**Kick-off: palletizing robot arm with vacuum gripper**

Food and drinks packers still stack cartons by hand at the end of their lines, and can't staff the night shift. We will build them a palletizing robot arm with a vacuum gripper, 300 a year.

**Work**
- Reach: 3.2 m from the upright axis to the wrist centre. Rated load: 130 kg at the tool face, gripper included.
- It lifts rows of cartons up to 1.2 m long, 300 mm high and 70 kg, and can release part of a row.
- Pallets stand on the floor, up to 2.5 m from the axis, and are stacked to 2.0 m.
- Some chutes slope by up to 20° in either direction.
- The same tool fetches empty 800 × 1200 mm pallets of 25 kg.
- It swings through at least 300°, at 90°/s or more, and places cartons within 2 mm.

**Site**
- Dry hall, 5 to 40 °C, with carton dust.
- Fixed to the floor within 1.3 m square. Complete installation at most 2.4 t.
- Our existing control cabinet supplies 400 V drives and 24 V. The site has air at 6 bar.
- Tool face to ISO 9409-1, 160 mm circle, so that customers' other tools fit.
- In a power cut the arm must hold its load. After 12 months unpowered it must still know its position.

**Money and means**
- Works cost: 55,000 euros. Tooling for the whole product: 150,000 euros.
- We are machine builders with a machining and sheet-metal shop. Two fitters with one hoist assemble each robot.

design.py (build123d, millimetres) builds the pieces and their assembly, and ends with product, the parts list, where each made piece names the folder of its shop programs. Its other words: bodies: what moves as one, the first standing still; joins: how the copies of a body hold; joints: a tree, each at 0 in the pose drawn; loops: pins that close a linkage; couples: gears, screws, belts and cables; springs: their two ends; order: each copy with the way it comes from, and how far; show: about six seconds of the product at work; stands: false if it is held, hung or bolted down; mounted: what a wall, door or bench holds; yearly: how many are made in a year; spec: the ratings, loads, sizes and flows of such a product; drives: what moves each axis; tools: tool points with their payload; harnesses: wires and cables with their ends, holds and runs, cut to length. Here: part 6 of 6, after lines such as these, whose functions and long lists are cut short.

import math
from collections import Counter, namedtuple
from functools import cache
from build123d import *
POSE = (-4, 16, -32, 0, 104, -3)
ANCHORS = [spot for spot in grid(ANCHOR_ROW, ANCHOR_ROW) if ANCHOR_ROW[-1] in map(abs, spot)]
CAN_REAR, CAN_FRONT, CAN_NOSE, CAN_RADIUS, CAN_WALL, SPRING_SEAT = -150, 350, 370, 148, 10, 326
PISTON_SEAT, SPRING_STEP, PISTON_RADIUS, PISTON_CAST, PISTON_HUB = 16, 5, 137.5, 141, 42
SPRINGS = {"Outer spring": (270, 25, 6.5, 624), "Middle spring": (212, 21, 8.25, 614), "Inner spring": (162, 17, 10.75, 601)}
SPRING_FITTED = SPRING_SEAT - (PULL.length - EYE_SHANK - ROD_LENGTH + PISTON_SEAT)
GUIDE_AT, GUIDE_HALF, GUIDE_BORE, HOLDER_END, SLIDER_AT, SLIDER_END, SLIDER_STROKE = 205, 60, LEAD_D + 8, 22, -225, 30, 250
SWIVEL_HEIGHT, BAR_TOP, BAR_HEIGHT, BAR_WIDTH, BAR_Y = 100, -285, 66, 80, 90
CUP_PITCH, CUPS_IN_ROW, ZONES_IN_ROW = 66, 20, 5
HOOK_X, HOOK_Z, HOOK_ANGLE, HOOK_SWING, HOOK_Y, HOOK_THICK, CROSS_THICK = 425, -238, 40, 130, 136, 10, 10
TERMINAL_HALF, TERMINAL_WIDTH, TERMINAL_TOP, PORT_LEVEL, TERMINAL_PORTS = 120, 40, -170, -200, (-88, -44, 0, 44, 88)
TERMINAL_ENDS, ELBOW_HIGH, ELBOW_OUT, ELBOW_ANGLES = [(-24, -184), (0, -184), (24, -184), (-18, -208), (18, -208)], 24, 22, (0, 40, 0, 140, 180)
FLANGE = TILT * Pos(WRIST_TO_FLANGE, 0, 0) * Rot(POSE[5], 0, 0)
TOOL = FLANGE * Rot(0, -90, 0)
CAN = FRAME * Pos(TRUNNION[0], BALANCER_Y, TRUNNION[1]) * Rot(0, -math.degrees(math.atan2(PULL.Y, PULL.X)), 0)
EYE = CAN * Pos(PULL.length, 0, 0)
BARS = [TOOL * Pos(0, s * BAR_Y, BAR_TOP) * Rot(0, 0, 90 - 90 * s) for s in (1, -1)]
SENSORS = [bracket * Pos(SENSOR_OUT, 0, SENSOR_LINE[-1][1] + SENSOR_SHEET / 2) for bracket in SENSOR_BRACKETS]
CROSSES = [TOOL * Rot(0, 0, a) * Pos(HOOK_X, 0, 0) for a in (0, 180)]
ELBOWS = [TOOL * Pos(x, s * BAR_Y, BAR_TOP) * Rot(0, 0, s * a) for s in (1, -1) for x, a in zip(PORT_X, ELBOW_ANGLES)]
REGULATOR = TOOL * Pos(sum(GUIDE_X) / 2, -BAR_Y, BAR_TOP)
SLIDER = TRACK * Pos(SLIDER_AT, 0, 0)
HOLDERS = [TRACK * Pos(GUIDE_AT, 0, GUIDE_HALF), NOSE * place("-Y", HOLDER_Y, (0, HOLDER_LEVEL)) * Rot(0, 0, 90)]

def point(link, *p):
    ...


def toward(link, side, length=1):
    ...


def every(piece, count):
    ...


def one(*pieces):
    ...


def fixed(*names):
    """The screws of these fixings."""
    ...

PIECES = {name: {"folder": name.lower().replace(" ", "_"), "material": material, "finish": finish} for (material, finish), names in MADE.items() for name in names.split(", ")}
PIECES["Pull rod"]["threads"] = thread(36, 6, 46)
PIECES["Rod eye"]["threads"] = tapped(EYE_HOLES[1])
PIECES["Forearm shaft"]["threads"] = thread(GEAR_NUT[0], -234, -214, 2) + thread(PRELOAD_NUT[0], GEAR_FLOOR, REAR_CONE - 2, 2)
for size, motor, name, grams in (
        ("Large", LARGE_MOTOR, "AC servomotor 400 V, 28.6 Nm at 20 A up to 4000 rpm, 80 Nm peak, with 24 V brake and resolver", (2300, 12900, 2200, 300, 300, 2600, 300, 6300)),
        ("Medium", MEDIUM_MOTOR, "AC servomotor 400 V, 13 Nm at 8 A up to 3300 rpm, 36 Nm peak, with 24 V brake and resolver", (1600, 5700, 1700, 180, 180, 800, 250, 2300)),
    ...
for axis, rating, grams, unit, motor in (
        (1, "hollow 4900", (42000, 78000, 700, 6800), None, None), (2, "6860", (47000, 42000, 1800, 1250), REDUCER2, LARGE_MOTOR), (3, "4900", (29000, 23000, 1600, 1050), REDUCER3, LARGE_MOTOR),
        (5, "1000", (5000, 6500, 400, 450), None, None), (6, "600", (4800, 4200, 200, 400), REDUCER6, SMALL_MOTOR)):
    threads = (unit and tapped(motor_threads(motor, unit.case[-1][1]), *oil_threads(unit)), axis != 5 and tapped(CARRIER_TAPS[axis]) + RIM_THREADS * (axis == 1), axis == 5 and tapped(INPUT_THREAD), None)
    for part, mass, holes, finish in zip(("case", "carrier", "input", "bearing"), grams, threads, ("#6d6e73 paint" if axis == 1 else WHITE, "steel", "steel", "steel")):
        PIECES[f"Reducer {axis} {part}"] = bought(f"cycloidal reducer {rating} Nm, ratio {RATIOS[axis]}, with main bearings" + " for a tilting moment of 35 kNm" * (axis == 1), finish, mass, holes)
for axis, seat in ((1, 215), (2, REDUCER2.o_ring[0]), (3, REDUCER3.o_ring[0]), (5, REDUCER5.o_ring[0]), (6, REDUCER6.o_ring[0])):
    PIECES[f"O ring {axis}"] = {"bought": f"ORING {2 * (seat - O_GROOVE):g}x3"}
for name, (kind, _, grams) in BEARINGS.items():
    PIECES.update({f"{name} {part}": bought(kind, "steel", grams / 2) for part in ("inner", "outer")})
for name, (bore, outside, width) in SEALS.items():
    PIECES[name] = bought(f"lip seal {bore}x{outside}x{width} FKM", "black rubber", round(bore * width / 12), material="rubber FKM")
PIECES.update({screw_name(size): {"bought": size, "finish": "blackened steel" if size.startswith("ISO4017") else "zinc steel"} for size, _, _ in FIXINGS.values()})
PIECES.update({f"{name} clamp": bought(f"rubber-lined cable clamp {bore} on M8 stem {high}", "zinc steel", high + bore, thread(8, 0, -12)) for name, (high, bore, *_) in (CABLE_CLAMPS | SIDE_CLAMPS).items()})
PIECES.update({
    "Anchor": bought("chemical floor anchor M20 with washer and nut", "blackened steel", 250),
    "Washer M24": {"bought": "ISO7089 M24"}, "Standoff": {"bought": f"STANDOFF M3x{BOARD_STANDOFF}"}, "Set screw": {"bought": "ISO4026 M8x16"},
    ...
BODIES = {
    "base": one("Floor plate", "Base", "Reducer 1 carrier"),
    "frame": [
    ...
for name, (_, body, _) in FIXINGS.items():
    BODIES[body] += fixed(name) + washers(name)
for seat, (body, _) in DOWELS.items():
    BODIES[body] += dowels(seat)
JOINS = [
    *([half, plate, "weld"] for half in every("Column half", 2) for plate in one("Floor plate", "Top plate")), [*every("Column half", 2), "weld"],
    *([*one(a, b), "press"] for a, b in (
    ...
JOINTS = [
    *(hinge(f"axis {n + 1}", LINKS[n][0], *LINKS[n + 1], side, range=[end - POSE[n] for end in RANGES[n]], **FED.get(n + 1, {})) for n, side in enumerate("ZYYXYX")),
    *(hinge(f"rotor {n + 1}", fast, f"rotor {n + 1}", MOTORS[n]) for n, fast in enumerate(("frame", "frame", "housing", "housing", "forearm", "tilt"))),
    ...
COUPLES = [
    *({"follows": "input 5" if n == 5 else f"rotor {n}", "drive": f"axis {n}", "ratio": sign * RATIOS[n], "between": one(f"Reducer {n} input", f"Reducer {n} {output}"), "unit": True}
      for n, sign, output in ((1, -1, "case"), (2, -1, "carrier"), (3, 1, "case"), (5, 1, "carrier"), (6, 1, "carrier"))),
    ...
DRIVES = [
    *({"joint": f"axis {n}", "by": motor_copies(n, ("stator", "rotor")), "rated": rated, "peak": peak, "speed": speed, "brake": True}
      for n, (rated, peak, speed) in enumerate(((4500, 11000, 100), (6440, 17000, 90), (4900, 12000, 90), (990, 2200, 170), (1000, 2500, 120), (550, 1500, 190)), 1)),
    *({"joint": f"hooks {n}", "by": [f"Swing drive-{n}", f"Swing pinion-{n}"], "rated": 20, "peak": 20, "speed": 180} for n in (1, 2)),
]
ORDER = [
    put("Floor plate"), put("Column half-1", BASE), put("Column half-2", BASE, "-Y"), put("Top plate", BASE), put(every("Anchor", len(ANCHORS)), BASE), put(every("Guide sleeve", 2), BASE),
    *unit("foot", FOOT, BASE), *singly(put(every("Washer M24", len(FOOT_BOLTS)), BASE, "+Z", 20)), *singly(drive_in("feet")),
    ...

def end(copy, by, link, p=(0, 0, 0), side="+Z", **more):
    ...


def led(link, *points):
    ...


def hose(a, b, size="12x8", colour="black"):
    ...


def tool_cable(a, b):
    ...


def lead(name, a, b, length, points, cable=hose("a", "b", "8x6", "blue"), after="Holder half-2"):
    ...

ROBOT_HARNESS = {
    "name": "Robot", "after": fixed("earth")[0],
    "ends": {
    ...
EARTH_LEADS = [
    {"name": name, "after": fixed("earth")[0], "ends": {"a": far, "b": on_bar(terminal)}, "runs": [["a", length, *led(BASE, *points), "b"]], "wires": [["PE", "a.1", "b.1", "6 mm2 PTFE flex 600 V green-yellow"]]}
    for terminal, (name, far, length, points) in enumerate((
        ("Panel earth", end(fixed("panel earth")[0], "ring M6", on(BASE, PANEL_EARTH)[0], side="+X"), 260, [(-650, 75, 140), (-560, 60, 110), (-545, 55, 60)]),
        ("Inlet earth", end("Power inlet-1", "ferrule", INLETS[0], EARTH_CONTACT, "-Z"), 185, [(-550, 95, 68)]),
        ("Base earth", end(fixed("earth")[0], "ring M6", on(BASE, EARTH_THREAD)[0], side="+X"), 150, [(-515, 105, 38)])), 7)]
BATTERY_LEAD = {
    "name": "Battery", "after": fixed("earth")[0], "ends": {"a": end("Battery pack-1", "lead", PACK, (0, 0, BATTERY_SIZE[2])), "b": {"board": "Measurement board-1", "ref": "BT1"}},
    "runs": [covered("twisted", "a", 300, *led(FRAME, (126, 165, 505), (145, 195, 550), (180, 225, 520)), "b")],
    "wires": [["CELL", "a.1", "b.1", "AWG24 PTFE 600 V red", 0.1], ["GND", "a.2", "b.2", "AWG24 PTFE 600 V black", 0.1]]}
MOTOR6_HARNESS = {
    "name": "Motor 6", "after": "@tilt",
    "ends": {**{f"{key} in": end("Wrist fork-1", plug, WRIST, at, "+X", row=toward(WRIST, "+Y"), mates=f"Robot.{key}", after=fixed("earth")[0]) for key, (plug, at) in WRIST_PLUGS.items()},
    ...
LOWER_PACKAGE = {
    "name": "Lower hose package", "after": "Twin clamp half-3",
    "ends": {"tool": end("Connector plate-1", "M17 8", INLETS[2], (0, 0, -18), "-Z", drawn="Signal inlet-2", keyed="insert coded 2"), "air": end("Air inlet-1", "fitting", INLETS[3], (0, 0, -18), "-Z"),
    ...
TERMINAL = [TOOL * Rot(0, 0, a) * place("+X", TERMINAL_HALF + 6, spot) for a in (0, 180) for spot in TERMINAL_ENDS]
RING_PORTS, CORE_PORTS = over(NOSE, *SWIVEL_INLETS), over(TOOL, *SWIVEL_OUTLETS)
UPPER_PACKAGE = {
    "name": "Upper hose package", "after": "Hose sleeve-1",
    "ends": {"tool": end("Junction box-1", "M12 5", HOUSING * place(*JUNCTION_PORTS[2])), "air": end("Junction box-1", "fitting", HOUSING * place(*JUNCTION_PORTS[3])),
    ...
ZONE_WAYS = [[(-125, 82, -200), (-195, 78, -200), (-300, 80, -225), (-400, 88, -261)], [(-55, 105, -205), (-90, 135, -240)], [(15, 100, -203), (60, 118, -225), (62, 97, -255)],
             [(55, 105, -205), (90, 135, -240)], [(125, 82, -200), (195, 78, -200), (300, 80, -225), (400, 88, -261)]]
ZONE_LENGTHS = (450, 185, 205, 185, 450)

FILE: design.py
GRIPPER_LEADS = [
    *(lead(f"Zone {ZONES_IN_ROW * row + k + 1}", end("Ejector terminal-1", "fitting", TOOL, (x, s * (TERMINAL_WIDTH + 8), PORT_LEVEL), (0, s, 0)),
           end(f"Elbow fitting-{ZONES_IN_ROW * row + k + 1}", "fitting", ELBOWS[ZONES_IN_ROW * row + k], (ELBOW_OUT, 0, ELBOW_HIGH), "+X"), ZONE_LENGTHS[k],
           led(TOOL, *((u, s * v, w) for u, v, w in ZONE_WAYS[k])), after="Ejector terminal-1")
      for row, s in enumerate((1, -1)) for k, x in enumerate(TERMINAL_PORTS)),
    *(lead(f"Hook tube {2 * n + k + 1}", end("Ejector terminal-1", "fitting", TERMINAL[5 * n + 3 + k]), end(f"Swing drive-{n + 1}", "fitting", at, (-60, y, HOOK_Z + 20), "-X"), 250, [])
      for n, at in enumerate(CROSSES) for k, y in enumerate((-18, 18))),
    lead("Tool lead", end("Swivel core-1", "M12 5", CORE_PORTS[0]), end("Ejector terminal-1", "M12 5", TERMINAL[1], after="Holder half-2"), 270,
         led(TOOL, (215, 15, -95), (250, 8, -140)), tool_cable("a", "b"), fixed("swivel")[0]),
    lead("Air lead", end("Swivel core-1", "fitting", CORE_PORTS[1]), end("Regulator-1", "fitting", REGULATOR, (-22, -30, 110), "-X", after="Holder half-2"), 310,
         led(TOOL, (165, -55, -90), (215, -100, -125), (255, -120, -170)), hose("a", "b"), fixed("swivel")[0]),
    lead("Air feed", end("Regulator-1", "fitting", REGULATOR, (22, -30, 110), "+X"), end("Ejector terminal-1", "fitting", TERMINAL[0]), 420, led(TOOL, (420, -75, -172), (360, -24, -178)), hose("a", "b")),
    *(lead(f"Sensor cable {n + 1}", end(f"Sensor-{n + 1}", "M12 4", at, (0, 0, 16)), end("Ejector terminal-1", "M12 4", TERMINAL[5 * n + 2]), 600,
           led(TOOL, *((s * x, y, z) for x, y, z in ((660, 85, -160), (520, 60, -185), (300, s * 24, -185)))), {"kind": "4x0.25 black sensor cable", "d": 4.7, "from": "a", "to": "b", "amps": 0.1})
      for n, (at, s) in enumerate(zip(SENSORS, (1, -1))))]


def level_at(turn, lean, lift, twist=0, roll=0):
    """Joint values at which the cups face down."""
    return {f"axis {n + 1}": angle - POSE[n] for n, angle in enumerate((turn, lean, lift, roll, 90 - lean - lift, twist))}


product = {
    "name": "Palletizing robot with vacuum gripper",
    "yearly": 300,
    "pieces": PIECES,
    "bodies": BODIES,
    "joins": JOINS,
    "joints": JOINTS,
    "couples": COUPLES,
    "loops": [{"between": ["pull rod", "lower arm"], "at": point(EYE), "axis": toward(EYE, "+Y")}],
    # Each spring lies between the housing's front wall and the piston; it is counted to the housing's body
    "springs": [{"copy": copy, "from": ["balancer", point(CAN, SPRING_SEAT + k * SPRING_STEP, 0, 0)], "to": ["pull rod", point(CAN, SPRING_SEAT + k * SPRING_STEP - SPRING_FITTED, 0, 0)]} for k, copy in enumerate(one(*SPRINGS))]
    + [{"copy": "Hose spring-1", "from": ["housing", point(HOLDERS[0], -HOLDER_END, 0, 0)], "to": ["slider", point(SLIDER, SLIDER_END, 0, GUIDE_HALF)]}],
    "drives": DRIVES,
    # The rated load includes the gripper's own 53 kg, which leaves 77 kg for cartons
    "tools": [{"on": "Tool flange-1", "at": point(FLANGE), "payload_kg": 130}],
    "harnesses": [ROBOT_HARNESS, *EARTH_LEADS, BATTERY_LEAD, MOTOR6_HARNESS, LOWER_PACKAGE, UPPER_PACKAGE, *GRIPPER_LEADS],
    "order": ORDER,
    "show": [
        {"move": level_at(-65, 52, 18, 20), "seconds": 1.3}, {"move": level_at(-65, 25, -5, 20), "seconds": 0.6},
        {"move": level_at(70, 25, -5, -20), "seconds": 1.6}, {"move": level_at(70, 48, 22, -70), "seconds": 0.7},
        {"move": {**level_at(30, 15, 5, -15, 40), "hooks 1": -HOOK_SWING, "hooks 2": -HOOK_SWING, "hose feed": 40}, "seconds": 1.1},
        {"move": {**{drive["joint"]: 0 for drive in DRIVES}, "hose feed": 0}, "seconds": 0.9}],
    "stands": False,
    "mounted": ["Floor plate-1", *every("Anchor", len(ANCHORS))],
    "spec": {"grams": 2150000, "volts": 400, "watts": 2700, "mates": [["Tool flange-1", "PCD 160"]],
             "loads": [{"on": bar, "newtons": 385, "way": [0, 0, -1]} for bar in every("Vacuum bar", 2)],
             # One of the ten zones, from a cup to its fitting; the 0.6 bar are below the room's pressure
             "flows": [{"of": "air", "bar": 0.6, "in": point(BARS[0], CUP_PITCH / 2, 0, -BAR_HEIGHT - 6), "out": point(ELBOWS[2], ELBOW_OUT - 3, 0, ELBOW_HIGH), "bore": 5}]},
}
